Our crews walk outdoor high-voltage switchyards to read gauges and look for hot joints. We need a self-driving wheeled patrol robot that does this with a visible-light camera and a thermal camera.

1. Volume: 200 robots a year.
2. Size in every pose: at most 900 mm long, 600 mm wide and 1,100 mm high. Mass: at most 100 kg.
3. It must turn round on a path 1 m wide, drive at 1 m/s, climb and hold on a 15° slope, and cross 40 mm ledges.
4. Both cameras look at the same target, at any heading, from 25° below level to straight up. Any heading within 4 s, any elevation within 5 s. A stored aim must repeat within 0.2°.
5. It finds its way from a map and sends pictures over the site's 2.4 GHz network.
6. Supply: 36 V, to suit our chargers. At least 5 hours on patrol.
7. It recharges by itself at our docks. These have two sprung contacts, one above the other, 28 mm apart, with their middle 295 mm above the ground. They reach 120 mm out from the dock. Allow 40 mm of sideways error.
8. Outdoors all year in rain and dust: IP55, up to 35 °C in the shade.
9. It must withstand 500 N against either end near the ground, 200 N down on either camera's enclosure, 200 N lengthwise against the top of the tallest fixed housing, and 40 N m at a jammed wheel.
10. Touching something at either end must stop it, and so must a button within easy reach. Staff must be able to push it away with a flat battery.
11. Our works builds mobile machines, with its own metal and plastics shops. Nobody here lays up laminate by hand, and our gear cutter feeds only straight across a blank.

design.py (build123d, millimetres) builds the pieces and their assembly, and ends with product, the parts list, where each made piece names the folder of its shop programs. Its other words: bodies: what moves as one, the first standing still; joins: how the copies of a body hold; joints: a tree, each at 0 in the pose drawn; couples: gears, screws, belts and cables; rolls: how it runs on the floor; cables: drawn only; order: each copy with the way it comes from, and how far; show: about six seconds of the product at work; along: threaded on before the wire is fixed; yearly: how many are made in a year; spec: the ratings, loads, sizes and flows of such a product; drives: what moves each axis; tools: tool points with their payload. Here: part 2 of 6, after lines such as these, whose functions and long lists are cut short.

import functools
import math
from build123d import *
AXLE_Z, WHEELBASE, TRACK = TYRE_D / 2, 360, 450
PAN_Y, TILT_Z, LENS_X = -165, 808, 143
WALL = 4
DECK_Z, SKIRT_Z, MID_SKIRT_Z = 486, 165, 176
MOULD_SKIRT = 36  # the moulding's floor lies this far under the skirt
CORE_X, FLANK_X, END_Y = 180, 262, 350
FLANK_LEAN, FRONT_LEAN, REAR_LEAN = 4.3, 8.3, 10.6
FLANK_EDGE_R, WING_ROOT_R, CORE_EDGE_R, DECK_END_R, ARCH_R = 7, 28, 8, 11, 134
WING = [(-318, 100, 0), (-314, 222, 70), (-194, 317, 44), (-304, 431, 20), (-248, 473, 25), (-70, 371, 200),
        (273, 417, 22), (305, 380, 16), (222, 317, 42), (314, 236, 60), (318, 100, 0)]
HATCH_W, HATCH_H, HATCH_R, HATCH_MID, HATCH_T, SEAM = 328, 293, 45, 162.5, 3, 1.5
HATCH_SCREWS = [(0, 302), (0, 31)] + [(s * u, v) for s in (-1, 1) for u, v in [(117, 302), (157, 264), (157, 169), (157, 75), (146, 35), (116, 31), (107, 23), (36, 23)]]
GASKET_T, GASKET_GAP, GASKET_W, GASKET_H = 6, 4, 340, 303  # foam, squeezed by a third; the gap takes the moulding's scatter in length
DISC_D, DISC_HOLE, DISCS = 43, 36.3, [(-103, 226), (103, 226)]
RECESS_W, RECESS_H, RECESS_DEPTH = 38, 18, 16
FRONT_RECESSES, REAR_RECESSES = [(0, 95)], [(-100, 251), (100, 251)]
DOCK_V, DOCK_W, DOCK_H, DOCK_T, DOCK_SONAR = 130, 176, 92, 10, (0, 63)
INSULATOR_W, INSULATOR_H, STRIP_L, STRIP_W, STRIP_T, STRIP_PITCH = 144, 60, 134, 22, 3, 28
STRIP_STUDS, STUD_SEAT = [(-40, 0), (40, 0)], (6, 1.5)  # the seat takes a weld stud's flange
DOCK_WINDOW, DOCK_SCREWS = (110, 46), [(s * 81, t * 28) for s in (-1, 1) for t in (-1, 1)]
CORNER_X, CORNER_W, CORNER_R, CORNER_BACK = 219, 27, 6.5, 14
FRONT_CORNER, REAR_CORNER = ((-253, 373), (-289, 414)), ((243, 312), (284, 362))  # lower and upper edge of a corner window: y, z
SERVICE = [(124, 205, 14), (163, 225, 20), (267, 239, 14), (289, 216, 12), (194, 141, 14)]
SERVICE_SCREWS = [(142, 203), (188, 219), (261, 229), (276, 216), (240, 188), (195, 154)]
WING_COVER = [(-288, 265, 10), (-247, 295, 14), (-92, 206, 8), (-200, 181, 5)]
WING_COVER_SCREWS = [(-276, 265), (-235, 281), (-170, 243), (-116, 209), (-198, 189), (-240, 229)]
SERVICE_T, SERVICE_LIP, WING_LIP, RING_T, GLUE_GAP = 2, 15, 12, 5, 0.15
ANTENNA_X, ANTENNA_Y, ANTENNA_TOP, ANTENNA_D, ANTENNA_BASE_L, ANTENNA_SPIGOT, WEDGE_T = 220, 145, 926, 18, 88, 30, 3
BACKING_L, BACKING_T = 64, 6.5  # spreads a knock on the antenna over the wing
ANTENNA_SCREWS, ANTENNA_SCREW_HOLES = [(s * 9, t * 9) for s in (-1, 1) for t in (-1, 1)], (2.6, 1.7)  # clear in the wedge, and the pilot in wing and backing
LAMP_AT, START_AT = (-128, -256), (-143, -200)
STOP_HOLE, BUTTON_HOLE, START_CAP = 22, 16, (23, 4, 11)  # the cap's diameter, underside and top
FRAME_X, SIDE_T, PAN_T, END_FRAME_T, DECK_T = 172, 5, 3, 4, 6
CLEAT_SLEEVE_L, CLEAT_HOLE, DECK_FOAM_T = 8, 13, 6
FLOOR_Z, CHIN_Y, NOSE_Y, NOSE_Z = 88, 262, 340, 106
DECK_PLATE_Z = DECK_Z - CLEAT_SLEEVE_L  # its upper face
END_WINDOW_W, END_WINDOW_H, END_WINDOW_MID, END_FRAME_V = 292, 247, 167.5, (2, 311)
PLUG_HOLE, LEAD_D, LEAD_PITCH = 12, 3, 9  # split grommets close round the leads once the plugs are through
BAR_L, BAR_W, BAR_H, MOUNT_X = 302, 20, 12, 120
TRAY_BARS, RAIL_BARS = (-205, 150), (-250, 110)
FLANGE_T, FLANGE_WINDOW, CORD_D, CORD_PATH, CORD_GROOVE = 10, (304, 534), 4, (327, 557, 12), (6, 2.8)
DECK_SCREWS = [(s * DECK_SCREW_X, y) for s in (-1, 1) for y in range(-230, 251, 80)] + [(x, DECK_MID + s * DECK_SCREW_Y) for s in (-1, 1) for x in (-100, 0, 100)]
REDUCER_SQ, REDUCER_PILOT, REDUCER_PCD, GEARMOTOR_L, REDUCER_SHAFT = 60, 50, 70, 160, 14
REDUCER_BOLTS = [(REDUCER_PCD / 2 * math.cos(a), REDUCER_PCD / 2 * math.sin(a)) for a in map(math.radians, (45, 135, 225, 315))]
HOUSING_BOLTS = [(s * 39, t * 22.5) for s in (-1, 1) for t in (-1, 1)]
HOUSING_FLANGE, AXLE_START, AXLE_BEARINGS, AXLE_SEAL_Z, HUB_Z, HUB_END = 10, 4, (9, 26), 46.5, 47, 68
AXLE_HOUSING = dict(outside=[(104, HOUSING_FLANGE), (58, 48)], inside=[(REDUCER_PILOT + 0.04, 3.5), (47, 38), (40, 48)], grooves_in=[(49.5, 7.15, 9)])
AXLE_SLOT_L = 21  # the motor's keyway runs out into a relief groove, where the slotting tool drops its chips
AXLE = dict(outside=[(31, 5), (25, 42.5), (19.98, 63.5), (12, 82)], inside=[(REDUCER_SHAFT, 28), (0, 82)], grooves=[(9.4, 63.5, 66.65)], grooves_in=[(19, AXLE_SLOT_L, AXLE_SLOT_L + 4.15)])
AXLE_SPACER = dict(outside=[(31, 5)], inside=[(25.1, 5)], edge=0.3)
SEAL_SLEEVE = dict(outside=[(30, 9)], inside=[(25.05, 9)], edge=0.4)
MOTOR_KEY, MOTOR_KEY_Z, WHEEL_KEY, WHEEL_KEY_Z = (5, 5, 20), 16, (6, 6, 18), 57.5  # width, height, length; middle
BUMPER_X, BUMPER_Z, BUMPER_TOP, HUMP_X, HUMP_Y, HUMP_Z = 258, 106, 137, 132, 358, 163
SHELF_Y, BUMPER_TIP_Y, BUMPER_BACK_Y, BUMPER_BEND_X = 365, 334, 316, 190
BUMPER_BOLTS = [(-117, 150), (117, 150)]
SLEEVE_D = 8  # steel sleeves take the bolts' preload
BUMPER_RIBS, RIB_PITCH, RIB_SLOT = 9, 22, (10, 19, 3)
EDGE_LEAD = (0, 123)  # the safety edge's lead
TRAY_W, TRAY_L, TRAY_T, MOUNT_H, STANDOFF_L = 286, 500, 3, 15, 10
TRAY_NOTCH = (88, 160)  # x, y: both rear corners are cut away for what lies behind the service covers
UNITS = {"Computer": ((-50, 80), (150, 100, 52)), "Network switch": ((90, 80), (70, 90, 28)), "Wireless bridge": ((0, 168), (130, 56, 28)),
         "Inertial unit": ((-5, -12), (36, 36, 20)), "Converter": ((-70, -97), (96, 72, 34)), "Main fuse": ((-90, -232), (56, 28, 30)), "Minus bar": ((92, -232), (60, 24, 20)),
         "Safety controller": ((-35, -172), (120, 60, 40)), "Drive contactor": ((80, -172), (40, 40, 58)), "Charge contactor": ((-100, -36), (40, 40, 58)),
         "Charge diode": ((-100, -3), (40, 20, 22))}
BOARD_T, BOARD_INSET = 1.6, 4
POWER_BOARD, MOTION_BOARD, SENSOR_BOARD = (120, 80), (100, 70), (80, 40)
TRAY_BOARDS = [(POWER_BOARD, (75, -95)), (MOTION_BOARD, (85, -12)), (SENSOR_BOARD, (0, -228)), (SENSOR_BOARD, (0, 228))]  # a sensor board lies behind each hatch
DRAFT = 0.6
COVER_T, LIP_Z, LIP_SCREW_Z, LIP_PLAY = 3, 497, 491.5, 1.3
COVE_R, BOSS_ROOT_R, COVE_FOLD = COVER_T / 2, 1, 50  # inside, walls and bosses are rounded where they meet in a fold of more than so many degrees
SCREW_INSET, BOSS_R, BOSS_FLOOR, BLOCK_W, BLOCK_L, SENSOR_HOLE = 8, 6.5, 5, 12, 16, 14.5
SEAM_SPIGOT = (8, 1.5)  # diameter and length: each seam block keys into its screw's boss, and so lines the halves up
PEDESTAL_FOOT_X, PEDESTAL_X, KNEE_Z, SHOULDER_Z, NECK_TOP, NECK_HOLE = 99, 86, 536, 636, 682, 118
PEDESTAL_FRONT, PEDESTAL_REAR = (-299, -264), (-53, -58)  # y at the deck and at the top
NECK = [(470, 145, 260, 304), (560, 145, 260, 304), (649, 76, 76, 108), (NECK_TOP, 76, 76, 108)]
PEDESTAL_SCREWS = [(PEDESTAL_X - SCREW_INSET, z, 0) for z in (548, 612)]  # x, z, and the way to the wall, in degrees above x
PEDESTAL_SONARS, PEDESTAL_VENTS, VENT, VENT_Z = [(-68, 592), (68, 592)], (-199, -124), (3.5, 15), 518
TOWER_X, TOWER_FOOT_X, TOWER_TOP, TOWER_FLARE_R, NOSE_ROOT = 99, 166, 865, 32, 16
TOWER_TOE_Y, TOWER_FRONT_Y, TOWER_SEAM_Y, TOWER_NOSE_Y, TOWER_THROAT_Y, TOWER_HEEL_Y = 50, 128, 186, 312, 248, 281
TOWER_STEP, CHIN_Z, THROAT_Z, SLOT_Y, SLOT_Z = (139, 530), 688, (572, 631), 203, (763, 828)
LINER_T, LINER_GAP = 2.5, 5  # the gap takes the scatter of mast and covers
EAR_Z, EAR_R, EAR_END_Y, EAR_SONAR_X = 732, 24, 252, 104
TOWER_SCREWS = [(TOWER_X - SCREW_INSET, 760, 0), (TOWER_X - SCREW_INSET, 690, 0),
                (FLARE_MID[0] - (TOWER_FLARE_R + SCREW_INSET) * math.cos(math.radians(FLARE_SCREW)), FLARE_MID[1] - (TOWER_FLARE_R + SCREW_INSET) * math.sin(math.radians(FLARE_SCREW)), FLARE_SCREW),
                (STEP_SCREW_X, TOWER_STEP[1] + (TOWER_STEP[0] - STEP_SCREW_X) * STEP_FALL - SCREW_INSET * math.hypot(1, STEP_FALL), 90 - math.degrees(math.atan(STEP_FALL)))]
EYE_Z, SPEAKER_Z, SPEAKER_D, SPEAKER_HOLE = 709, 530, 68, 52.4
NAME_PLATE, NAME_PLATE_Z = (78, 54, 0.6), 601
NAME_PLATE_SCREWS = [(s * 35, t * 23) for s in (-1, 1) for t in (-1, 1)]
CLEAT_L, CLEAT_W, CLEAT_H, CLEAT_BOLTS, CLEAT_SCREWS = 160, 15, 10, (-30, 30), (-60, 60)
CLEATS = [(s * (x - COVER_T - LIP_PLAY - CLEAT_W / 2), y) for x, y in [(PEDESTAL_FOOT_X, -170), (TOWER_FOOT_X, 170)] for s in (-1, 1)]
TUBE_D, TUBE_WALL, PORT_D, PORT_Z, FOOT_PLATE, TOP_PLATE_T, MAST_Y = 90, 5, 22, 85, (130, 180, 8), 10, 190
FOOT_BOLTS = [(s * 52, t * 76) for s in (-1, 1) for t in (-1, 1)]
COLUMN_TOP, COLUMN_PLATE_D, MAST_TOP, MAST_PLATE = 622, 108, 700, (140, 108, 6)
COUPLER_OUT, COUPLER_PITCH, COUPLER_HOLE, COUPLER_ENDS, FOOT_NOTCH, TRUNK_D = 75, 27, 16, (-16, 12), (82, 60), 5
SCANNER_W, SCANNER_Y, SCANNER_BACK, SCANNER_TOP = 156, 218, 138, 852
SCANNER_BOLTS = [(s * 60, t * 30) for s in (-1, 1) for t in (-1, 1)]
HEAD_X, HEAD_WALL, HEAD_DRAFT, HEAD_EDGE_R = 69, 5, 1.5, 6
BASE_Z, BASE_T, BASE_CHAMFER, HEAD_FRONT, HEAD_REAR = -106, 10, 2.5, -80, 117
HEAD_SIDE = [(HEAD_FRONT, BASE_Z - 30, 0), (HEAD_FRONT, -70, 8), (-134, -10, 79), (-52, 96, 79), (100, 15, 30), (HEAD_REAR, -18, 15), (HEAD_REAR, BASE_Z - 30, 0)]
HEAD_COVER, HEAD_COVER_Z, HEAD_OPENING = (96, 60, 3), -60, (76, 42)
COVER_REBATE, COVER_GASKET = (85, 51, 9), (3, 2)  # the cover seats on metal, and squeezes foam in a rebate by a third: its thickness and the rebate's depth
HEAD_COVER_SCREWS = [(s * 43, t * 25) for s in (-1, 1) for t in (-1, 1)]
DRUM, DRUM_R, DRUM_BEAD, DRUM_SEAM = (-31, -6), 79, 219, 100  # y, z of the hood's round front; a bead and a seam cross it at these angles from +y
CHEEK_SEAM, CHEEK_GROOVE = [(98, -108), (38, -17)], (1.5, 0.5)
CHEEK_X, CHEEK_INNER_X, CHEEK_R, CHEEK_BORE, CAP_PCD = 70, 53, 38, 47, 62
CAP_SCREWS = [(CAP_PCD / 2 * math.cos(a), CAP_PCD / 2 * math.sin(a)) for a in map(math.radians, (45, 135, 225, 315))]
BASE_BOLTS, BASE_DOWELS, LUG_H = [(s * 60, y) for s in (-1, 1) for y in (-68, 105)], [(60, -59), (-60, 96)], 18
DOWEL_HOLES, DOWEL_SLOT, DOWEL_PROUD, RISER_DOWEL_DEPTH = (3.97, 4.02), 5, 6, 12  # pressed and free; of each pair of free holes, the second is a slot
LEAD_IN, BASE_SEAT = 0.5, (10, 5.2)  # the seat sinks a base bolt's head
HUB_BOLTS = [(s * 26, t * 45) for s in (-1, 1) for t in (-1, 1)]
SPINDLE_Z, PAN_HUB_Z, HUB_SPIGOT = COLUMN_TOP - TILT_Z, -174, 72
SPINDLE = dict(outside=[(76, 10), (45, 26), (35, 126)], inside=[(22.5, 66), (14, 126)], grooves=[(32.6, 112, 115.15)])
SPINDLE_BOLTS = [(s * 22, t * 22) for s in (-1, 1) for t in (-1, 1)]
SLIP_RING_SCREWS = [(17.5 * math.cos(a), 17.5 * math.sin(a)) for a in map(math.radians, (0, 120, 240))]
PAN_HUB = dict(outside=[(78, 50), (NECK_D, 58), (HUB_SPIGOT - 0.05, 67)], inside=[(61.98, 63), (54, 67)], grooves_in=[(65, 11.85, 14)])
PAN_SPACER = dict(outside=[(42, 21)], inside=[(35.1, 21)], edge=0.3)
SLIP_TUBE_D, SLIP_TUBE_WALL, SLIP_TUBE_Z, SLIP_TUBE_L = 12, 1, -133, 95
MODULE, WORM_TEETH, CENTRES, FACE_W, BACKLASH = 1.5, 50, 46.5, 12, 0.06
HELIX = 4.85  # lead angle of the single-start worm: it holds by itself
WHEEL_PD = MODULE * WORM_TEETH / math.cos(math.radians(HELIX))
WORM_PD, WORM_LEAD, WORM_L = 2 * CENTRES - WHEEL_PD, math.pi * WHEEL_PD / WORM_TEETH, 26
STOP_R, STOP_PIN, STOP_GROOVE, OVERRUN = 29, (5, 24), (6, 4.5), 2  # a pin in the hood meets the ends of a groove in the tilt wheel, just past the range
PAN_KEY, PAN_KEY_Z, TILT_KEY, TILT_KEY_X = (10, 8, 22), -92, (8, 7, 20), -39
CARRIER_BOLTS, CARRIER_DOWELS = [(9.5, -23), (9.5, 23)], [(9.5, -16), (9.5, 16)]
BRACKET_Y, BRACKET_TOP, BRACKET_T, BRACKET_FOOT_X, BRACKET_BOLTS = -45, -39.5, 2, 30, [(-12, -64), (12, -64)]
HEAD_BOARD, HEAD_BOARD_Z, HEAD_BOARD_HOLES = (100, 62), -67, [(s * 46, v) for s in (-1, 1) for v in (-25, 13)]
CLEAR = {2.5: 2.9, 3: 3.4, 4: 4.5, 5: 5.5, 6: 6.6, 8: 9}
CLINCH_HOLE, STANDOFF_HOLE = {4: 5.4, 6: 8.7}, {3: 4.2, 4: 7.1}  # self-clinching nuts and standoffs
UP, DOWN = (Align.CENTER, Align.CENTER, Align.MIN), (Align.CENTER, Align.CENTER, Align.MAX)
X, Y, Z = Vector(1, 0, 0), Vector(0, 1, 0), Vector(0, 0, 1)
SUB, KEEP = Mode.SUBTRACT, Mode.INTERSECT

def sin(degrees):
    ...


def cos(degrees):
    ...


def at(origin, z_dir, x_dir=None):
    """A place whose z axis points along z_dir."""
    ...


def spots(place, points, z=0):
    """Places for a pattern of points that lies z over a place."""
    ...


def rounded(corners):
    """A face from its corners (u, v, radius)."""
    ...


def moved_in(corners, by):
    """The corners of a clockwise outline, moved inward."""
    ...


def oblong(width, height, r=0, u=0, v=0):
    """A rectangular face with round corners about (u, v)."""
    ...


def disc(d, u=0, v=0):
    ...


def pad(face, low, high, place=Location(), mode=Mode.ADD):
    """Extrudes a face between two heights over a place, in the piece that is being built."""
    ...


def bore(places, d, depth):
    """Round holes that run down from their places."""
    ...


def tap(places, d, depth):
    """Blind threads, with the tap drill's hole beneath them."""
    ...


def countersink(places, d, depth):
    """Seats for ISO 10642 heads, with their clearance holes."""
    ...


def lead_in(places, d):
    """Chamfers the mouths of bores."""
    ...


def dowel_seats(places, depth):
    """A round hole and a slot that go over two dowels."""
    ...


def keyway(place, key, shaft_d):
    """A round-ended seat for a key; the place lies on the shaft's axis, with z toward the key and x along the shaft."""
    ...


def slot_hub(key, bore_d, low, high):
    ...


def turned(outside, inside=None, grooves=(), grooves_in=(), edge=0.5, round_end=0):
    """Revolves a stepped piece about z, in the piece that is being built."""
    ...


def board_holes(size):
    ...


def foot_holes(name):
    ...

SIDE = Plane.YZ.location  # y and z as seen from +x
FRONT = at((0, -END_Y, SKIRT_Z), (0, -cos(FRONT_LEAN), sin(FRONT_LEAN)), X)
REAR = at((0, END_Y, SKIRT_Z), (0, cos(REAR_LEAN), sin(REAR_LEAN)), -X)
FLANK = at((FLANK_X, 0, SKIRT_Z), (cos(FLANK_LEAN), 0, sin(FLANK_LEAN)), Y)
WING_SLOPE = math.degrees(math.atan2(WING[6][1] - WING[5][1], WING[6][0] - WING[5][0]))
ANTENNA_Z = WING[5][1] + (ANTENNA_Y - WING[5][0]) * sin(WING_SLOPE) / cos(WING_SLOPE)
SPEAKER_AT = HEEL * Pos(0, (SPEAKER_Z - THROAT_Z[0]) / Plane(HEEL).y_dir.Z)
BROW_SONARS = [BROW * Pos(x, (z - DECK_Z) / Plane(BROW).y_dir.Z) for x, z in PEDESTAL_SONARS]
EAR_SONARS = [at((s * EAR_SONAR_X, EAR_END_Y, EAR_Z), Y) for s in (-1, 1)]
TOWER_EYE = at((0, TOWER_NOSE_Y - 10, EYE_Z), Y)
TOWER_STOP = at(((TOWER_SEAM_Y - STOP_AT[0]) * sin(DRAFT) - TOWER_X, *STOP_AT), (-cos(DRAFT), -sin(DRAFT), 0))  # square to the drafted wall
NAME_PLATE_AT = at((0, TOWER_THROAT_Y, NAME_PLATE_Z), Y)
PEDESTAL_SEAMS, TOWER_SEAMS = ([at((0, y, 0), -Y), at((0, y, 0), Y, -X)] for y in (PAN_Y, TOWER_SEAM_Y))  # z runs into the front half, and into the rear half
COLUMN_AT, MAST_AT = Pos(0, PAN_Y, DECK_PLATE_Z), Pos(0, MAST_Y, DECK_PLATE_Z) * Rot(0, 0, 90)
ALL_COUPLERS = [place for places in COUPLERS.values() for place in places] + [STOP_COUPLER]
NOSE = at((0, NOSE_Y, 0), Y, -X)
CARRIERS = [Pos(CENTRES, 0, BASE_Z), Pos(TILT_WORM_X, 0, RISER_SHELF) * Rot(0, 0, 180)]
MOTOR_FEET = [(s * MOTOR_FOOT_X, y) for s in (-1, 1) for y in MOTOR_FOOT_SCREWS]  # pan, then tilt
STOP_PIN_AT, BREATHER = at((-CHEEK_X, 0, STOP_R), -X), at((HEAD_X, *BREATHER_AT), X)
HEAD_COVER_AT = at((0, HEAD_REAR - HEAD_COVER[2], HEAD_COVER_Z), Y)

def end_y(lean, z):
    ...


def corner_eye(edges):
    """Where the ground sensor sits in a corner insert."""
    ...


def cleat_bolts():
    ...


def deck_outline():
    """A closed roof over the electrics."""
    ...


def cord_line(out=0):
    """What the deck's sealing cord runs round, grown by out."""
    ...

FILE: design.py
def make_deck_plate():
    with BuildPart() as plate:
        pad(deck_outline(), -DECK_T, 0)
        pad(cord_line(CORD_GROOVE[0] / 2) - cord_line(-CORD_GROOVE[0] / 2), -DECK_T, CORD_GROOVE[1] - DECK_T, mode=SUB)
        bore([place * Pos(0, 0, -DECK_PLATE_Z) for place in ALL_COUPLERS], COUPLER_HOLE + 0.3, DECK_T)
        countersink(spots(Location(), DECK_SCREWS), 4, DECK_T)
        bore(spots(Location(), cleat_bolts()), 5, DECK_T)
        bore(spots(COLUMN_AT, FOOT_BOLTS, -DECK_PLATE_Z) + spots(MAST_AT, FOOT_BOLTS, -DECK_PLATE_Z), 6, DECK_T)
    return plate.part


def make_deck_pad():
    with BuildPart() as cushion:
        pad(oblong(CLEAT_L, CLEAT_W + 3, 3), 0, DECK_FOAM_T)
        bore([Pos(x, 0, DECK_FOAM_T) for x in CLEAT_BOLTS], SLEEVE_D + 0.2, DECK_FOAM_T)
    return cushion.part


def make_cleat():
    with BuildPart() as cleat:
        Box(CLEAT_L, CLEAT_W, CLEAT_H, align=UP)
        bore([Pos(x, 0, CLEAT_H) for x in CLEAT_BOLTS], CLEAR[5], CLEAT_H)
        bore([at((x, CLEAT_W / 2, LIP_SCREW_Z - DECK_Z), Y) for x in CLEAT_SCREWS], 4, CLEAT_W)
    return cleat.part


def make_tray():
    with BuildPart() as tray:
        pad(oblong(TRAY_W, TRAY_L, 10), -TRAY_T, 0)
        for s in (-1, 1):
            pad(oblong(200, 200, 8, s * (TRAY_NOTCH[0] + 100), TRAY_NOTCH[1] + 100), -TRAY_T, 0, mode=SUB)
        bore([Pos(s * MOUNT_X, y) for s in (-1, 1) for y in TRAY_BARS], CLEAR[4], TRAY_T)
        for name, (place, _) in UNITS.items():
            bore(spots(Pos(*place), foot_holes(name)), CLINCH_HOLE[4], TRAY_T)
        for size, place in TRAY_BOARDS:
            bore(spots(Pos(*place), board_holes(size)), STANDOFF_HOLE[3], TRAY_T)
    return tray.part


def bare_board(size, holes):
    with BuildPart() as board:
        pad(oblong(*size), 0, BOARD_T)
        bore(spots(Location(), holes, BOARD_T), 3.2, BOARD_T)
    return board.part


def make_power_board():
    return bare_board(POWER_BOARD, board_holes(POWER_BOARD))


def make_motion_board():
    return bare_board(MOTION_BOARD, board_holes(MOTION_BOARD))


def make_sensor_board():
    return bare_board(SENSOR_BOARD, board_holes(SENSOR_BOARD))


def make_head_board():
    return bare_board(HEAD_BOARD, HEAD_BOARD_HOLES)


# ================================================================ wheel drive
def make_axle_housing():
    with BuildPart() as housing:
        turned(**AXLE_HOUSING)
        bore(spots(Location(), HOUSING_BOLTS, HOUSING_FLANGE), CLEAR[6], HOUSING_FLANGE)
        bore(spots(Location(), REDUCER_BOLTS, HOUSING_FLANGE), CLEAR[5], HOUSING_FLANGE)
    return housing.part


def make_axle():
    with BuildPart() as axle:
        turned(**AXLE)  # ends in M12
        slot_hub(MOTOR_KEY, REDUCER_SHAFT, 0, AXLE_SLOT_L)
        keyway(at((0, 0, WHEEL_KEY_Z - AXLE_START), X, Z), WHEEL_KEY, 20)
    return axle.part


def plain(profile):
    with BuildPart() as piece:
        turned(**profile)
    return piece.part


def make_axle_spacer():
    return plain(AXLE_SPACER)


def make_seal_sleeve():
    return plain(SEAL_SLEEVE)


# ================================================================ bumper
def bumper_plan():
    """The beam from above, clockwise."""
    half = [(BUMPER_BEND_X, SHELF_Y, 150), (BUMPER_X, BUMPER_TIP_Y, 4), (BUMPER_X - 6, BUMPER_BACK_Y, 4), (FRAME_X + 18, BUMPER_BACK_Y, 4), (FRAME_X + 8, NOSE_Y, 10)]
    return half + [(-x, y, r) for x, y, r in half[::-1]]


def bumper_face():
    """The beam from the end, clockwise: low wings and a hump under the hatch."""
    half = [(HUMP_X, HUMP_Z, 14), (HUMP_X + 12, BUMPER_TOP, 10), (BUMPER_X + 5, BUMPER_TOP - 4, 0), (BUMPER_X + 5, BUMPER_Z, 0)]
    return half + [(-x, z, r) for x, z, r in half[::-1]]


def bumper_ribs():
    """The slots between the ribs of the hump."""
    return [oblong(RIB_SLOT[0], RIB_SLOT[1], RIB_SLOT[0] / 2, (k - (BUMPER_RIBS - 1) / 2) * RIB_PITCH, (BUMPER_TOP + HUMP_Z) / 2) for k in range(BUMPER_RIBS)]


def make_bumper_beam():
    with BuildPart() as beam:
        pad(rounded(bumper_plan()), BUMPER_Z, HUMP_Z)
        pad(rounded(bumper_face()), -NOSE_Y, NOSE_Y, NOSE, KEEP)
        pad(oblong(2 * BUMPER_X, 40, 0, 0, BUMPER_TOP + 20), HUMP_Y - NOSE_Y, 50, NOSE, SUB)
        for slot in bumper_ribs():
            pad(slot, HUMP_Y - NOSE_Y - RIB_SLOT[2], 50, NOSE, SUB)
        bore(spots(NOSE, BUMPER_BOLTS, 50), SLEEVE_D + 0.2, 60)
        bore(spots(NOSE, [EDGE_LEAD], 50), PLUG_HOLE, 60)
    return beam.part


# ================================================================ body shell
@functools.cache
def hull(wall):
    """The body's closed outer shape, less a wall; the mould's floor is routed away."""
    low = SKIRT_Z - MOULD_SKIRT
    side = [(-end_y(FRONT_LEAN, low), low, 0), (-end_y(FRONT_LEAN, DECK_Z), DECK_Z, DECK_END_R), (end_y(REAR_LEAN, DECK_Z), DECK_Z, DECK_END_R), (end_y(REAR_LEAN, low), low, 0)]
    foot = WING[0][1] + wall
    with BuildPart() as body:
        pad(rounded(moved_in(WING, wall)), 0, FLANK_X + 20, SIDE)
        split(bisect_by=Plane(FLANK).offset(-wall), keep=Keep.BOTTOM)
        fillet([e for e in body.faces().sort_by(Axis.X)[-1].edges() if e.center().Z > foot + 1], FLANK_EDGE_R - wall)
        with Locations((0, 0, foot)):
            Box(CORE_X - wall, 3 * END_Y, DECK_Z, align=(Align.MIN, Align.CENTER, Align.MIN))
        fillet([e for e in body.edges() if abs(e.center().X - CORE_X + wall) < 0.01 and abs(e.center().Y) < END_Y and foot + 1 < e.center().Z < DECK_Z], WING_ROOT_R + wall)
        pad(rounded(moved_in(side, wall)), 0, FLANK_X + 20, SIDE, KEEP)
        across = [f for f in body.faces() if f.bounding_box().min.X < 1 < f.bounding_box().max.X and f.center().Z > SKIRT_Z + 1]
        fillet([e for f in across for e in f.edges() if e.bounding_box().min.X > 1], CORE_EDGE_R - wall)
        mirror(about=Plane.YZ)
    return body.part


def hatch_opening(end):
    """The outline that is routed into an end, along y; the seam is left round the leaning hatch's whole thickness."""
    middle, face = (end * Pos(0, HATCH_MID, HATCH_T / 2 - WALL)).position, Plane(end)
    height = HATCH_H * face.y_dir.Z + HATCH_T * face.z_dir.Z
    return at((0, math.copysign(END_Y, middle.Y), middle.Z), Y * middle.Y) * oblong(HATCH_W + 2 * SEAM, height + 2 * SEAM, HATCH_R + SEAM / 2)


def arches():
    """What is routed from a flank's lower edge: both wheel arches and the skirt between them."""
    face = oblong(WHEELBASE, 40, 0, 0, MID_SKIRT_Z - 20)
    for s in (-1, 1):
        face += disc(2 * ARCH_R, s * WHEELBASE / 2, AXLE_Z)
    return face


def deck_openings():
    width, length, _ = FOOT_PLATE
    return [oblong(width + 10, length + 10, 12, 0, PAN_Y), oblong(length + 10, width + 10, 12, 0, MAST_Y)]


def corner_window(edges, side=1, gap=0):
    """The back of a corner insert's room; it looks toward its end."""
    (y, low), (_, high) = edges
    return at((side * CORNER_X, y - math.copysign(CORNER_BACK, y), (low + high) / 2), Y * y) * oblong(CORNER_W - 2 * gap, high - low - 2 * gap, CORNER_R - gap)


def shell_holes():
    """Places, diameter and depth of the holes for cleat bolts, buttons and antennas."""
    return [(spots(Location(), cleat_bolts(), DECK_Z), CLEAT_HOLE, WALL + 1),
            ([Pos(*place, DECK_Z) for place in (LAMP_AT, START_AT)], BUTTON_HOLE + 0.5, WALL + 1), ([Pos(s * ANTENNA_X, ANTENNA_Y, ANTENNA_Z + 5) for s in (-1, 1)], 16.5, WALL + 10),
            ([p for s in (-1, 1) for p in spots(Pos(s * ANTENNA_X, ANTENNA_Y), ANTENNA_SCREWS, ANTENNA_Z + 5)], ANTENNA_SCREW_HOLES[1], WALL + 8)]


def flank_openings():
    """The outlines that are routed into a flank for its two covers, along x."""
    return [rounded([(y, (FLANK * Pos(y, v, -WALL / 2)).position.Z, r) for y, v, r in moved_in(outline, -0.5)]) for outline in (SERVICE, WING_COVER)]


def make_body_shell():
    with BuildPart() as flank_cuts:
        pad(arches(), FLANK_X - 16, FLANK_X + 1, SIDE)
        for opening in flank_openings():
            pad(opening, FLANK_X - 27, FLANK_X, SIDE)
        mirror(about=Plane.YZ)
    with BuildPart() as shell:
        add(hull(0))
        add(hull(WALL), mode=SUB)
        split(bisect_by=Plane.XY.offset(SKIRT_Z))
        add(flank_cuts.part, mode=SUB)
        for end, edges in ((FRONT, FRONT_CORNER), (REAR, REAR_CORNER)):
            extrude(hatch_opening(end), -70, mode=SUB)
            for s in (-1, 1):
                extrude(corner_window(edges, s), 100, mode=SUB)
        for opening in deck_openings():
            pad(opening, DECK_Z - WALL - 1, DECK_Z + 1, mode=SUB)
        for places, d, depth in shell_holes():
            bore(places, d, depth)
    return shell.part


def corner_insert(edges):
    with BuildPart() as insert:
        extrude(corner_window(edges, gap=GLUE_GAP), 100)
        add(hull(0), mode=KEEP)
        bore([corner_eye(edges) * Pos(0, 0, 30)], SENSOR_HOLE, 90)
    return insert.part


def make_front_corner():
    return corner_insert(FRONT_CORNER)


def make_rear_corner():
    return corner_insert(REAR_CORNER)


def make_hatch_gasket():
    with BuildPart() as gasket:
        pad(oblong(GASKET_W, GASKET_H, 8, 0, HATCH_MID - 2) - oblong(END_WINDOW_W, END_WINDOW_H, 40, 0, END_WINDOW_MID), 0, GASKET_T)
        bore(spots(Location(), HATCH_SCREWS, GASKET_T), STANDOFF_HOLE[4] + 0.1, GASKET_T)
    return gasket.part


def recess_openings(recesses):
    return [oblong(RECESS_W, RECESS_H, 2, u, v) for u, v in recesses]


def hatch(recesses):
    pad(oblong(HATCH_W, HATCH_H, HATCH_R, 0, HATCH_MID), 0, HATCH_T)
    bore(spots(Location(), HATCH_SCREWS, HATCH_T), CLEAR[4], HATCH_T)
    for opening in recess_openings(recesses):
        pad(opening, 0, HATCH_T, mode=SUB)


def make_front_hatch():
    with BuildPart() as panel:
        hatch(FRONT_RECESSES)
        bore(spots(Location(), DISCS, HATCH_T), DISC_HOLE, HATCH_T)
    return panel.part


def make_rear_hatch():
    with BuildPart() as panel:
        hatch(REAR_RECESSES)
        pad(oblong(*DOCK_WINDOW, 4, 0, DOCK_V), 0, HATCH_T, mode=SUB)
        bore(spots(Pos(0, DOCK_V), DOCK_SCREWS, HATCH_T), 3.4, HATCH_T)
        bore(spots(Location(), [DOCK_SONAR], HATCH_T), 22.3, HATCH_T)
    return panel.part


def make_sensor_pocket():
    """Bonded behind an opening of a hatch; a range sensor sits in its floor."""
    with BuildPart() as pocket:
        pad(oblong(RECESS_W + 20, RECESS_H + 20, 6), -2, 0)
        pad(oblong(RECESS_W + 5, RECESS_H + 5, 4), -RECESS_DEPTH - 6, 0)
        pad(oblong(RECESS_W, RECESS_H, 2), -RECESS_DEPTH, 0, mode=SUB)
        bore([Location()], SENSOR_HOLE, 2 * RECESS_DEPTH)
    return pocket.part


def make_dock_frame():
    with BuildPart() as frame:
        pad(oblong(DOCK_W, DOCK_H, 10), 0, DOCK_T)
        fillet(frame.faces().sort_by(Axis.Z)[-1].edges(), 4)
        pad(oblong(INSULATOR_W + 0.6, INSULATOR_H + 0.6, 8.3), 0, DOCK_T, mode=SUB)
        pad(oblong(INSULATOR_W + 8.6, INSULATOR_H + 8.6, 6), 0, 3, mode=SUB)  # holds the insulator's flange
        bore([at((u, v, 0), -Z) for u, v in DOCK_SCREWS], 2.3, DOCK_T - 2.5)
    return frame.part


def make_dock_insulator():
    with BuildPart() as insulator:
        pad(oblong(INSULATOR_W, INSULATOR_H, 8), 0, DOCK_T - 1)
        pad(oblong(INSULATOR_W + 8, INSULATOR_H + 8, 6), 0, 3)
        pad(oblong(DOCK_WINDOW[0] - 0.6, DOCK_WINDOW[1] - 0.6, 4), -HATCH_T - 1, 0)  # keeps studs and nuts off the hatch
        for s in (-1, 1):
            pad(oblong(STRIP_L + 0.6, STRIP_W + 0.6, 5.3, 0, s * STRIP_PITCH / 2), DOCK_T - STRIP_T, DOCK_T, mode=SUB)
            studs = spots(Pos(0, s * STRIP_PITCH / 2), STRIP_STUDS, DOCK_T - STRIP_T)
            bore(studs, CLEAR[4], 2 * DOCK_T)
            bore(studs, *STUD_SEAT)
    return insulator.part


def make_charging_strip():
    with BuildPart() as contact:
        pad(oblong(STRIP_L, STRIP_W, 5), 0, STRIP_T)
    return contact.part


def flank_cover(outline, screws):
    with BuildPart() as cover:
        pad(rounded(outline), -SERVICE_T / 2, SERVICE_T / 2)
        bore(spots(Location(), screws, SERVICE_T / 2), CLEAR[3], SERVICE_T)
    return cover.part


def make_service_cover():
    return flank_cover(SERVICE, SERVICE_SCREWS)


def make_wing_cover():
    return flank_cover(WING_COVER, WING_COVER_SCREWS)


def flank_ring(outline, screws, lip):
    """Bonded behind a flank's opening; heat-set inserts take the cover's screws."""
    pad(rounded(moved_in(outline, -2)), -WALL - RING_T, -WALL - GLUE_GAP)
    pad(rounded(moved_in(outline, -0.2)), -WALL - GLUE_GAP, -SERVICE_T)
    pad(rounded(moved_in(outline, lip)), -WALL - RING_T, 0, mode=SUB)
    bore(spots(Location(), screws), 4, WALL + RING_T)


def make_service_ring_right():
    with BuildPart() as ring:
        flank_ring(SERVICE, SERVICE_SCREWS, SERVICE_LIP)
    return ring.part


def make_service_ring_left():
    with BuildPart() as ring:
        flank_ring(SERVICE, SERVICE_SCREWS, SERVICE_LIP)
        mirror(about=Plane.XY, mode=Mode.REPLACE)
    return ring.part


def make_wing_ring_right():
    with BuildPart() as ring:
        flank_ring(WING_COVER, WING_COVER_SCREWS, WING_LIP)
    return ring.part


def make_wing_ring_left():
    with BuildPart() as ring:
        flank_ring(WING_COVER, WING_COVER_SCREWS, WING_LIP)
        mirror(about=Plane.XY, mode=Mode.REPLACE)
    return ring.part


def wing_wedge(outline, thickness, screw_hole):
    """One above and one below the sloping wing stand the antenna upright."""
    with BuildPart() as wedge:
        pad(outline - disc(16.4), -2 * thickness, 0)
        bore(spots(Location(), ANTENNA_SCREWS), screw_hole, 2 * thickness)
        split(bisect_by=Plane((0, 0, -thickness), z_dir=(0, -sin(WING_SLOPE), cos(WING_SLOPE))))
    return wedge.part


def make_antenna_wedge():
    return wing_wedge(oblong(24, 24, 3), WEDGE_T, ANTENNA_SCREW_HOLES[0])


def make_antenna_backing():
    return wing_wedge(oblong(24, BACKING_L, 6), BACKING_T, ANTENNA_SCREW_HOLES[1])


# ================================================================ pedestal and tower: each is two mouldings that part at an upright seam
def mirrored(half):
    """A clockwise outline from its right half."""
    return half + [(-x, z, r) for x, z, r in half[::-1]]


def drafted(corners, wall, length, seam):
    """An outline on a seam, less a wall, that shrinks by the draft along the seam's z."""
    return Solid.make_loft([(seam * Pos(0, 0, z) * rounded(moved_in(corners, wall + z * sin(DRAFT)))).outer_wire() for z in (0, length)], ruled=True)


def cone(place, d, length, growth):
    """A drafted pin or boss along a place's z, with diameter d at the place; growth is 1 or -1."""
    return place * Solid.make_cone(d / 2, d / 2 + growth * length * sin(DRAFT), length)


def notches(room, seam):
    """The edges of a cover's room that are sharp inside corners of the cover."""
    solid, normals = room.solids().sort_by(SortBy.VOLUME)[-1], {}
    for face in solid.faces():
        for edge in face.edges():
            normals.setdefault(edge, []).append(face.normal_at(edge @ 0.5))
    return ShapeList(edge for edge, pair in normals.items() if Plane(seam).to_local_coords(edge @ 0.5).Z > COVER_T and edge.bounding_box().max.Z > DECK_Z
                     and pair[0].get_angle(pair[-1]) > COVE_FOLD and not solid.is_inside(edge @ 0.5 + (pair[0] - pair[-1]) * 0.05))


def screw_places(seam, screws):
    """On a seam, with x toward the nearest wall."""
    return [seam * Pos(s * x, z) * Rot(0, 0, 90 + s * (lean - 90)) for s in (-1, 1) for x, z, lean in screws]


def screw_bosses(seam, screws):
    """Hollow bosses that run from the seam to the outer face, joined to the side wall."""
    outline = [(-BOSS_R, -BOSS_R, BOSS_R - 1), (-BOSS_R, BOSS_R, BOSS_R - 1), (BOSS_R + 2, BOSS_R, 0), (BOSS_R + 2, -BOSS_R, 0)]
    return [Solid.make_loft([(place * Pos(0, 0, z) * rounded(moved_in(outline, -z * sin(DRAFT)))).outer_wire() for z in (0, 140)], ruled=True) for place in screw_places(seam, screws)]


def spigot_seats(seam, screws):
    """In each boss, for a seam block's spigot."""
    return [cone(place, *(size + 0.2 for size in SEAM_SPIGOT), -1) for place in screw_places(seam, screws)]


def screw_wells(seam, screws):
    for place in screw_places(seam, screws):
        add(cone(place * Pos(0, 0, BOSS_FLOOR), 8, 140, 1), mode=SUB)
        bore([place * Pos(0, 0, BOSS_FLOOR)], CLEAR[4], BOSS_FLOOR)


def lip_holes(cleats):
    """Where screws pass through a cover's lip into these cleats."""
    places = []
    for x, y in cleats:
        seam_y = PAN_Y if y < 0 else TOWER_SEAM_Y
        places += [at((math.copysign(abs(x) + CLEAT_W / 2 + COVER_T + LIP_PLAY - abs(y + dy - seam_y) * sin(DRAFT), x), y + dy, LIP_SCREW_Z), X * x) for dy in CLEAT_SCREWS]
    return places

def seam_block(bulge):
    """Bonded inside one half, where a screw from the other half takes its heat-set insert; bulge is the radius of a curved wall."""
    wall = SCREW_INSET - COVER_T
    with BuildPart() as block:
        pad(oblong(20, BLOCK_W, 2, 4), 0, BLOCK_L)
        if bulge:
            add(cone(Pos(wall + bulge, 0), 2 * bulge, BLOCK_L, 1), mode=SUB)
        else:
            split(bisect_by=Plane((wall, 0, 0), z_dir=(-cos(DRAFT), 0, -sin(DRAFT))))
        pad(disc(SEAM_SPIGOT[0]), -SEAM_SPIGOT[1], 0)
        bore([Pos(0, 0, BLOCK_L)], 5, BLOCK_L + SEAM_SPIGOT[1])
    return block.part


def make_seam_block():
    return seam_block(0)


def make_flare_block():
    return seam_block(TOWER_FLARE_R + COVER_T)


@functools.cache
def pedestal_skin(wall, seam):
    low = NECK[0][0]
    (shoulder_z, *_), (neck_z, neck_x, *_) = NECK[1:3]
    half = [(neck_x, NECK_TOP, 0), (neck_x, neck_z, 0), (PEDESTAL_X, SHOULDER_Z, 0), (PEDESTAL_X, KNEE_Z, 0), (PEDESTAL_FOOT_X, LIP_Z, 0), (PEDESTAL_FOOT_X, low + 4, 0)]
    ends = [(PEDESTAL_FRONT, low), (PEDESTAL_FRONT, NECK_TOP + 1), (PEDESTAL_REAR, NECK_TOP + 1), (PEDESTAL_REAR, low)]
    side = [(y[0] + (y[1] - y[0]) * (z - DECK_Z) / (NECK_TOP - DECK_Z), z, 0) for y, z in ends]
    sections = []
    for z, x, y, both in NECK:
        x, y, both = x + 8 - wall, y - wall, both - wall * math.sqrt(2)
        quarter = [(x, both - x), (both - y, y)]
        ring = quarter + [(-u, v) for u, v in quarter[::-1]]
        sections.append(Face(Wire.make_polygon([(u, PAN_Y + v, z - 0.7 * wall) for u, v in ring + [(-u, -v) for u, v in ring]])))
    with BuildPart() as skin:
        loft(sections, ruled=True)
        add(drafted(mirrored(half), wall, 160, PEDESTAL_SEAMS[seam]), mode=KEEP)
        pad(rounded(moved_in(side, wall)), -CORE_X, CORE_X, SIDE, KEEP)
    return skin.part


@functools.cache
def pedestal_room(seam):
    """What the mould's core leaves free, the opening for the column included."""
    place = PEDESTAL_SEAMS[seam]
    with BuildPart() as room:
        add(pedestal_skin(COVER_T, seam))
        fillet([edge for edge in notches(room, place) if edge.length > COVER_T], COVE_R)
        if seam:
            add(screw_bosses(place, PEDESTAL_SCREWS), mode=SUB)
            fillet(notches(room, place).filter_by_position(Axis.Z, DECK_Z, SHOULDER_Z), BOSS_ROOT_R)
            add(spigot_seats(place, PEDESTAL_SCREWS))
        add(Pos(0, PAN_Y, NECK_TOP - 10) * Solid.make_cylinder(NECK_HOLE / 2, 11) & pedestal_skin(0, seam))
    return room.part


def pedestal_vent(seam):
    return oblong(*VENT, VENT[0] / 2, PEDESTAL_VENTS[seam], VENT_Z)


def pedestal_moulding(seam):
    """The front half is 0, the rear half 1."""
    with BuildPart() as half:
        add(pedestal_skin(0, seam))
        add(pedestal_room(seam), mode=SUB)
        split(bisect_by=cover_foot(PEDESTAL_SEAMS[seam]))
        if seam:
            screw_wells(PEDESTAL_SEAMS[seam], PEDESTAL_SCREWS)
        pad(pedestal_vent(seam), -CORE_X, CORE_X, SIDE, SUB)
    return half.part


def cover_foot(seam):
    return Plane(seam * Pos(0, DECK_Z) * Rot(-90 - DRAFT, 0, 0))


def make_pedestal_front():
    with BuildPart() as half:
        add(pedestal_moulding(0))
        bore(lip_holes(CLEATS[:2])[::2], CLEAR[4], COVER_T + 1)
        bore(BROW_SONARS, SENSOR_HOLE, COVER_T + 1)
    return half.part


def make_pedestal_rear():
    with BuildPart() as half:
        add(pedestal_moulding(1))
        bore(lip_holes(CLEATS[:2])[1::2], CLEAR[4], COVER_T + 1)
    return half.part


def tower_ears(wall, seam):
    ear_l = (TOWER_SEAM_Y - TOWER_FRONT_Y - 1, EAR_END_Y - TOWER_SEAM_Y)[seam] - wall
    with BuildPart() as ears:
        add([cone(TOWER_SEAMS[seam] * Pos(s * (TOWER_X - 1), EAR_Z), 2 * (EAR_R - wall), ear_l, -1) for s in (-1, 1)])
        fillet([e for e in ears.edges().filter_by(GeomType.CIRCLE) if abs(e.center().Y - TOWER_SEAM_Y) > 1], 8 - wall)
    return ears.part


def tower_trunk(wall, seam):
    low, far = DECK_Z - 16, TOWER_NOSE_Y + 18
    flare = [(TOWER_X, TOWER_STEP[1] + 2, TOWER_FLARE_R), (*TOWER_STEP, 6), (TOWER_FOOT_X, LIP_Z + 1, 0), (TOWER_FOOT_X, low + 4, 0)]
    heel = TOWER_HEEL_Y + (TOWER_HEEL_Y - TOWER_THROAT_Y) * (DECK_Z - low) / (THROAT_Z[0] - DECK_Z)
    side = [(TOWER_TOE_Y, low, 0), (TOWER_TOE_Y, LIP_Z + 1, 0), (TOWER_FRONT_Y, 600, 150), (TOWER_FRONT_Y, TOWER_TOP + 9, 0), (far, TOWER_TOP + 9, 0), (far, CHIN_Z, 0),
            (TOWER_THROAT_Y, THROAT_Z[1], 0), (TOWER_THROAT_Y, THROAT_Z[0], 0), (heel, low, 0)]
    with BuildPart() as skin:
        if seam:  # the round nose, above the flare
            x, root = TOWER_X - wall, (TOWER_X - wall - NOSE_ROOT * sin(DRAFT), TOWER_SEAM_Y + NOSE_ROOT)
            with BuildSketch(Plane.XY.offset(THROAT_Z[0] - 8)):
                with BuildLine():
                    Polyline((-root[0], root[1]), (-x, TOWER_SEAM_Y), (x, TOWER_SEAM_Y), root)
                    Bezier(root, (root[0] - 0.55 * (TOWER_NOSE_Y - root[1]) * sin(DRAFT), root[1] + 0.55 * (TOWER_NOSE_Y - wall - root[1])), (0.55 * x, TOWER_NOSE_Y - wall), (0, TOWER_NOSE_Y - wall))
                    Bezier((0, TOWER_NOSE_Y - wall), (-0.55 * x, TOWER_NOSE_Y - wall), (0.55 * (TOWER_NOSE_Y - root[1]) * sin(DRAFT) - root[0], root[1] + 0.55 * (TOWER_NOSE_Y - wall - root[1])), (-root[0], root[1]))
                make_face()
            extrude(amount=TOWER_TOP)
            split(bisect_by=Plane(TOWER_SEAMS[seam] * Pos(0, TOWER_TOP - wall) * Rot(90 + DRAFT, 0, 0)))
            fillet([e for e in skin.faces().sort_by(Axis.Z)[-1].edges() if e.center().Y > TOWER_SEAM_Y + 1], 6 - wall)
        add(drafted(mirrored([(TOWER_X, THROAT_Z[0], 0) if seam else (TOWER_X, TOWER_TOP, 6)] + flare), wall, 145, TOWER_SEAMS[seam]))
        pad(rounded(moved_in(side, wall)), -CORE_X, CORE_X, SIDE, KEEP)
    return skin.part


def tower_skin(wall, seam):
    with BuildPart() as skin:
        add(tower_trunk(wall, seam))
        add(tower_ears(wall, seam))
    return skin.part


def eye_recess(wall):
    """The range sensor's pocket in the tower's nose, with a wall round it."""
    return Solid.make_loft([(TOWER_EYE * Pos(0, 0, z) * oblong(28 + 2 * wall + z / 5, 18 + 2 * wall + z / 5, 2 + wall)).outer_wire() for z in (-wall, 14)], ruled=True)


@functools.cache
def tower_room(seam):
    """What the mould's core leaves free."""
    place = TOWER_SEAMS[seam]
    with BuildPart() as room:
        add(tower_trunk(COVER_T, seam))
        corners = notches(room, place)
        if seam:  # the ledge under the nose runs out to nothing, and takes no radius
            fillet([edge for edge in corners if abs(edge.center().Z - THROAT_Z[0] + COVER_T) > 1], COVE_R)
            add([eye_recess(COVER_T)] + [cone(spot * Pos(0, 0, -7), 5, 7, 1) for spot in spots(NAME_PLATE_AT, NAME_PLATE_SCREWS)], mode=SUB)
            fillet(notches(room, place).filter_by_position(Axis.X, -NAME_PLATE[0] / 2, NAME_PLATE[0] / 2), BOSS_ROOT_R)
        else:
            fillet(corners, COVE_R)
            add(screw_bosses(place, TOWER_SCREWS), mode=SUB)
            fillet(notches(room, place), BOSS_ROOT_R)
            add(spigot_seats(place, TOWER_SCREWS))
        add(tower_ears(COVER_T, seam))
    return room.part


def scanner_slot():
    """Seen from the side, clockwise."""
    flare = (END_Y - SLOT_Y) * sin(DRAFT)
    return [(SLOT_Y, SLOT_Z[0] + flare / 2, 16), (SLOT_Y, SLOT_Z[1] - flare / 2, 22), (END_Y, SLOT_Z[1] + flare / 2, 0), (END_Y, SLOT_Z[0] - flare / 2, 0)]


def tower_moulding(seam):
    """The front half is 0, the rear half 1."""
    with BuildPart() as half:
        add(tower_skin(0, seam))
        add(tower_room(seam), mode=SUB)
        split(bisect_by=cover_foot(TOWER_SEAMS[seam]))
        if seam:
            pad(rounded(scanner_slot()), -CORE_X, CORE_X, SIDE, SUB)
            add(eye_recess(0), mode=SUB)
            bore(EAR_SONARS + [TOWER_EYE], SENSOR_HOLE, COVER_T)
            extrude(SPEAKER_AT * Pos(0, 0, -COVER_T / 2) * disc(SPEAKER_HOLE), 4, dir=Y, both=True, mode=SUB)
        else:
            screw_wells(TOWER_SEAMS[seam], TOWER_SCREWS)
    return half.part


def make_tower_front():
    with BuildPart() as half:
        add(tower_moulding(0))
        bore(lip_holes(CLEATS[2:])[::2], CLEAR[4], COVER_T + 1)
        bore([TOWER_STOP], STOP_HOLE + 0.5, COVER_T + 1)
    return half.part


def make_tower_rear():
    with BuildPart() as half:
        add(tower_moulding(1))
        bore(lip_holes(CLEATS[2:])[1::2], CLEAR[4], COVER_T + 1)
        bore(spots(NAME_PLATE_AT, NAME_PLATE_SCREWS), 1.8, 7)
    return half.part


def make_slot_liner():
    """The slot's return, from the tower's wall to a gap round the scanner. The mould can't draw it, so it is bonded in."""
    width = SCANNER_W + 2 * LINER_GAP
    with BuildPart() as liner:
        pad(rounded(moved_in(scanner_slot(), -LINER_T)) - rounded(scanner_slot()), -CORE_X, CORE_X, SIDE)
        add(tower_skin(COVER_T + GLUE_GAP, 1), mode=KEEP)
        pad(disc(width, 0, SCANNER_Y) + oblong(width, 2 * (SCANNER_Y - TOWER_SEAM_Y), 0, 0, TOWER_SEAM_Y), MAST_TOP, TOWER_TOP, mode=SUB)
    return liner.part


def make_name_plate():
    with BuildPart() as plate:
        pad(oblong(*NAME_PLATE[:2], 2), 0, NAME_PLATE[2])
        bore(spots(Location(), NAME_PLATE_SCREWS, NAME_PLATE[2]), 2.6, NAME_PLATE[2])
    return plate.part


# ================================================================ column and mast
def make_foot_plate():
    with BuildPart() as plate:
        pad(oblong(*FOOT_PLATE[:2], 10) - disc(TUBE_D - 2 * TUBE_WALL), 0, FOOT_PLATE[2])
        for s in (-1, 1):
            pad(oblong(FOOT_NOTCH[0], 100, 8, 0, s * (FOOT_NOTCH[1] + 50)), 0, FOOT_PLATE[2], mode=SUB)
        bore(spots(Location(), FOOT_BOLTS, FOOT_PLATE[2]), CLEAR[6], FOOT_PLATE[2])
    return plate.part


def tube_port(way):
    """Two leads leave here; their plugs pass it before its split grommet goes in."""
    return at(way * TUBE_D / 2 + Z * PORT_Z, way)


def post(top, way):
    """A tube from the foot plate up to the height top."""
    length = top - DECK_PLATE_Z - FOOT_PLATE[2]
    with BuildPart() as tube:
        pad(disc(TUBE_D) - disc(TUBE_D - 2 * TUBE_WALL), 0, length)
        bore([tube_port(way)], PORT_D, 2 * TUBE_WALL)
    return tube.part


def make_column_tube():
    return post(COLUMN_TOP - TOP_PLATE_T, -Y)


def make_mast_tube():
    return post(MAST_TOP - MAST_PLATE[2], X)


def make_column_plate():
    with BuildPart() as plate:
        pad(disc(COLUMN_PLATE_D) - disc(44.6), -TOP_PLATE_T, 0)  # centres the slip ring's flange
        bore(spots(Location(), SPINDLE_BOLTS), CLEAR[6], TOP_PLATE_T)
    return plate.part


def make_mast_plate():
    """Faced after welding, parallel to the foot plate, so that the scanner stands level."""
    with BuildPart() as plate:
        pad(oblong(*MAST_PLATE[:2], 12) - disc(50), -MAST_PLATE[2], 0)
        bore(spots(Location(), SCANNER_BOLTS), CLEAR[5], MAST_PLATE[2])
    return plate.part


# ================================================================ head
@functools.cache
def hood_skin(wall):
    """The hood, less a wall; it tapers from the parting in its middle to both cheeks."""
    sections = [SIDE * Pos(0, 0, x) * rounded(moved_in(HEAD_SIDE, wall + x * sin(HEAD_DRAFT))) for x in (0, HEAD_X - wall)]
    with BuildPart() as skin:
        loft(sections, ruled=True)
        fillet([e for e in skin.faces().sort_by(Axis.X)[-1].edges() if e.center().Z > BASE_Z - 15], max(HEAD_EDGE_R - wall, 3))
        mirror(about=Plane.YZ)
    return skin.part


def across_drum(angle, sunk, diameters, half_width):
    """A round bar from cheek to cheek that follows the hood's taper, with its diameters in the middle and at both ends."""
    sections = []
    for x, d in zip((0, half_width), diameters):
        r = DRUM_R - sunk - x * sin(HEAD_DRAFT)
        sections.append(SIDE * Pos(0, 0, x) * disc(d, DRUM[0] + r * cos(angle), DRUM[1] + r * sin(angle)))
    with BuildPart() as bar:
        loft(sections, ruled=True)
        mirror(about=Plane.YZ)
    return bar.part


@functools.cache
def hood_outside():
    with BuildPart() as outside:
        add(hood_skin(0))
        add(across_drum(DRUM_BEAD, 1.5, (8, 6), HEAD_X - HEAD_EDGE_R - 1))
        add(across_drum(DRUM_SEAM, 0, (2, 3), HEAD_X + 1), mode=SUB)
    return outside.part


@functools.cache
def hood_room():
    """What the sand core leaves free: all but the bearing bosses, the corner lugs and the pad for the rear cover."""
    with BuildPart() as room:
        add(hood_skin(HEAD_WALL))
        for s in (-1, 1):
            pad(disc(2 * CHEEK_R), CHEEK_INNER_X, CHEEK_X, at((0, 0, 0), X * s), SUB)
        for x, y in BASE_BOLTS:
            pad(oblong(2 * (abs(x) - CHEEK_INNER_X) + 14, 36, 5, x + math.copysign(7, x), y + math.copysign(3, y)), BASE_Z - 40, BASE_Z + LUG_H, mode=SUB)
        pad(oblong(HEAD_COVER[0] + 4, HEAD_COVER[1] + 4, 6), -5, 6, HEAD_COVER_AT, SUB)
    return room.part


def cover_recess():
    return oblong(HEAD_COVER[0] + 0.6, HEAD_COVER[1] + 0.6, 5.3)


def cheek_seam():
    start, end = (Vector(*point) for point in CHEEK_SEAM)
    width = CHEEK_GROOVE[0]
    return at((start + end) / 2, Z, (end - start).normalized()) * oblong((end - start).length + width, width, width / 2)


def make_head_hood():
    with BuildPart() as hood:
        add(hood_outside())
        pad(disc(2 * CHEEK_R), -CHEEK_X, CHEEK_X, SIDE)
        add(hood_room(), mode=SUB)
        split(bisect_by=Plane.XY.offset(BASE_Z))
        pad(disc(CHEEK_BORE), -CHEEK_X, CHEEK_X, SIDE, SUB)
        for s in (-1, 1):
            lead_in([at((s * CHEEK_X, 0, 0), X * s)], CHEEK_BORE)
            tap(spots(at((0, 0, 0), X * s), CAP_SCREWS, CHEEK_X), 4, 12)
            pad(cheek_seam(), s * HEAD_X - CHEEK_GROOVE[1], s * HEAD_X + CHEEK_GROOVE[1], SIDE, SUB)
        bore([STOP_PIN_AT], STOP_PIN[0] - 0.03, CHEEK_X - CHEEK_INNER_X)
        bore([BREATHER], 6, HEAD_WALL)
        tap([at((x, y, BASE_Z), -Z) for x, y in BASE_BOLTS], 5, 13)
        dowel_seats([at((x, y, BASE_Z), -Z) for x, y in BASE_DOWELS], DOWEL_PROUD + 2)
        pad(cover_recess(), 0, 5, HEAD_COVER_AT, SUB)
        pad(oblong(*COVER_REBATE), -COVER_GASKET[1], 0, HEAD_COVER_AT, SUB)
        pad(oblong(*HEAD_OPENING, 6), -7, 0, HEAD_COVER_AT, SUB)
        bore(spots(HEAD_COVER_AT, HEAD_COVER_SCREWS), 3, 7)
    return hood.part


def make_head_cover():
    with BuildPart() as cover:
        pad(oblong(*HEAD_COVER[:2], 5), 0, HEAD_COVER[2])
        bore(spots(Location(), HEAD_COVER_SCREWS, HEAD_COVER[2]), CLEAR[3], HEAD_COVER[2])
    return cover.part


def make_cover_gasket():
    width, height, r = COVER_REBATE
    with BuildPart() as gasket:
        pad(oblong(width - 0.4, height - 0.4, r) - oblong(*HEAD_OPENING, 6), 0, COVER_GASKET[0])
    return gasket.part


def base_outline():
    return oblong(2 * HEAD_X, HEAD_REAR - HEAD_FRONT, HEAD_EDGE_R + 1, 0, (HEAD_REAR + HEAD_FRONT) / 2)


def under_carriers(points):
    return [Pos(p.position.X, p.position.Y) for carrier in CARRIERS for p in spots(carrier, points)]


def make_head_base():
    with BuildPart() as base:
        pad(base_outline(), -BASE_T, 0)
        chamfer(base.faces().sort_by(Axis.Z)[0].edges(), BASE_CHAMFER)
        bore([Location()], HUB_SPIGOT, BASE_T)
        lead_in([at((0, 0, -BASE_T), -Z)], HUB_SPIGOT)
        bore(spots(Location(), BASE_BOLTS), CLEAR[5], BASE_T)
        bore([at((x, y, -BASE_T), -Z) for x, y in BASE_BOLTS], *BASE_SEAT)
        bore(spots(Location(), BASE_DOWELS) + under_carriers(CARRIER_DOWELS), DOWEL_HOLES[0], BASE_T)
        bore(spots(Location(), HUB_BOLTS), 5, BASE_T)
        bore(under_carriers(CARRIER_BOLTS) + spots(Location(), BRACKET_BOLTS + MOTOR_FEET), 4, BASE_T)
    return base.part


def make_pan_hub():
    """Its flange is the dark neck under the head."""
    top = PAN_HUB["outside"][1][1]
    with BuildPart() as hub:
        turned(**PAN_HUB)
        bore(spots(Location(), HUB_BOLTS, top), CLEAR[5], 8)
    return hub.part


# ---------------------------------------------------------------- pan and tilt drives
def make_pan_spindle():
    with BuildPart() as spindle:
        turned(**SPINDLE)  # ends in M35 x 1.5
        bore(spots(Location(), SPINDLE_BOLTS, 10), 6, 10)
        tap([at((x, y, 0), -Z) for x, y in SLIP_RING_SCREWS], 3, 7)
        keyway(at((0, 0, PAN_KEY_Z - SPINDLE_Z), X, Z), PAN_KEY, 35)
    return spindle.part


def make_pan_spacer():
    return plain(PAN_SPACER)


def make_slip_ring_tube():
    """Takes the slip ring's rotor round with the head, and guards its leads."""
    with BuildPart() as tube:
        pad(disc(SLIP_TUBE_D) - disc(SLIP_TUBE_D - 2 * SLIP_TUBE_WALL), 0, SLIP_TUBE_L)
    return tube.part


def wheel_section():
    """Involute teeth, with a gap on +x."""
    pressure = math.atan(sin(20) / cos(20) / cos(HELIX))
    pitch_r, base_r = WHEEL_PD / 2, WHEEL_PD / 2 * math.cos(pressure)
    involute = lambda r: math.tan(a := math.acos(min(base_r / r, 1))) - a
    half_gap = lambda r: math.degrees((WORM_LEAD + BACKLASH) / 2 / WHEEL_PD + involute(r) - involute(pitch_r))
    radii = [pitch_r + MODULE * f for f in (-1.25, 0, 1.2)]
    edges = []
    for k in range(WORM_TEETH):
        point = lambda r, side, turn=k: Vector(r, 0).rotate(Axis.Z, turn * 360 / WORM_TEETH + side * half_gap(r))
        edges += [Edge.make_three_point_arc(*(point(r, -1) for r in radii[::-1])), Edge.make_line(point(radii[0], -1), point(radii[0], 1)),
                  Edge.make_three_point_arc(*(point(r, 1) for r in radii)), Edge.make_line(point(radii[2], 1), point(radii[2], -1, k + 1))]
    return Face(Wire(edges))
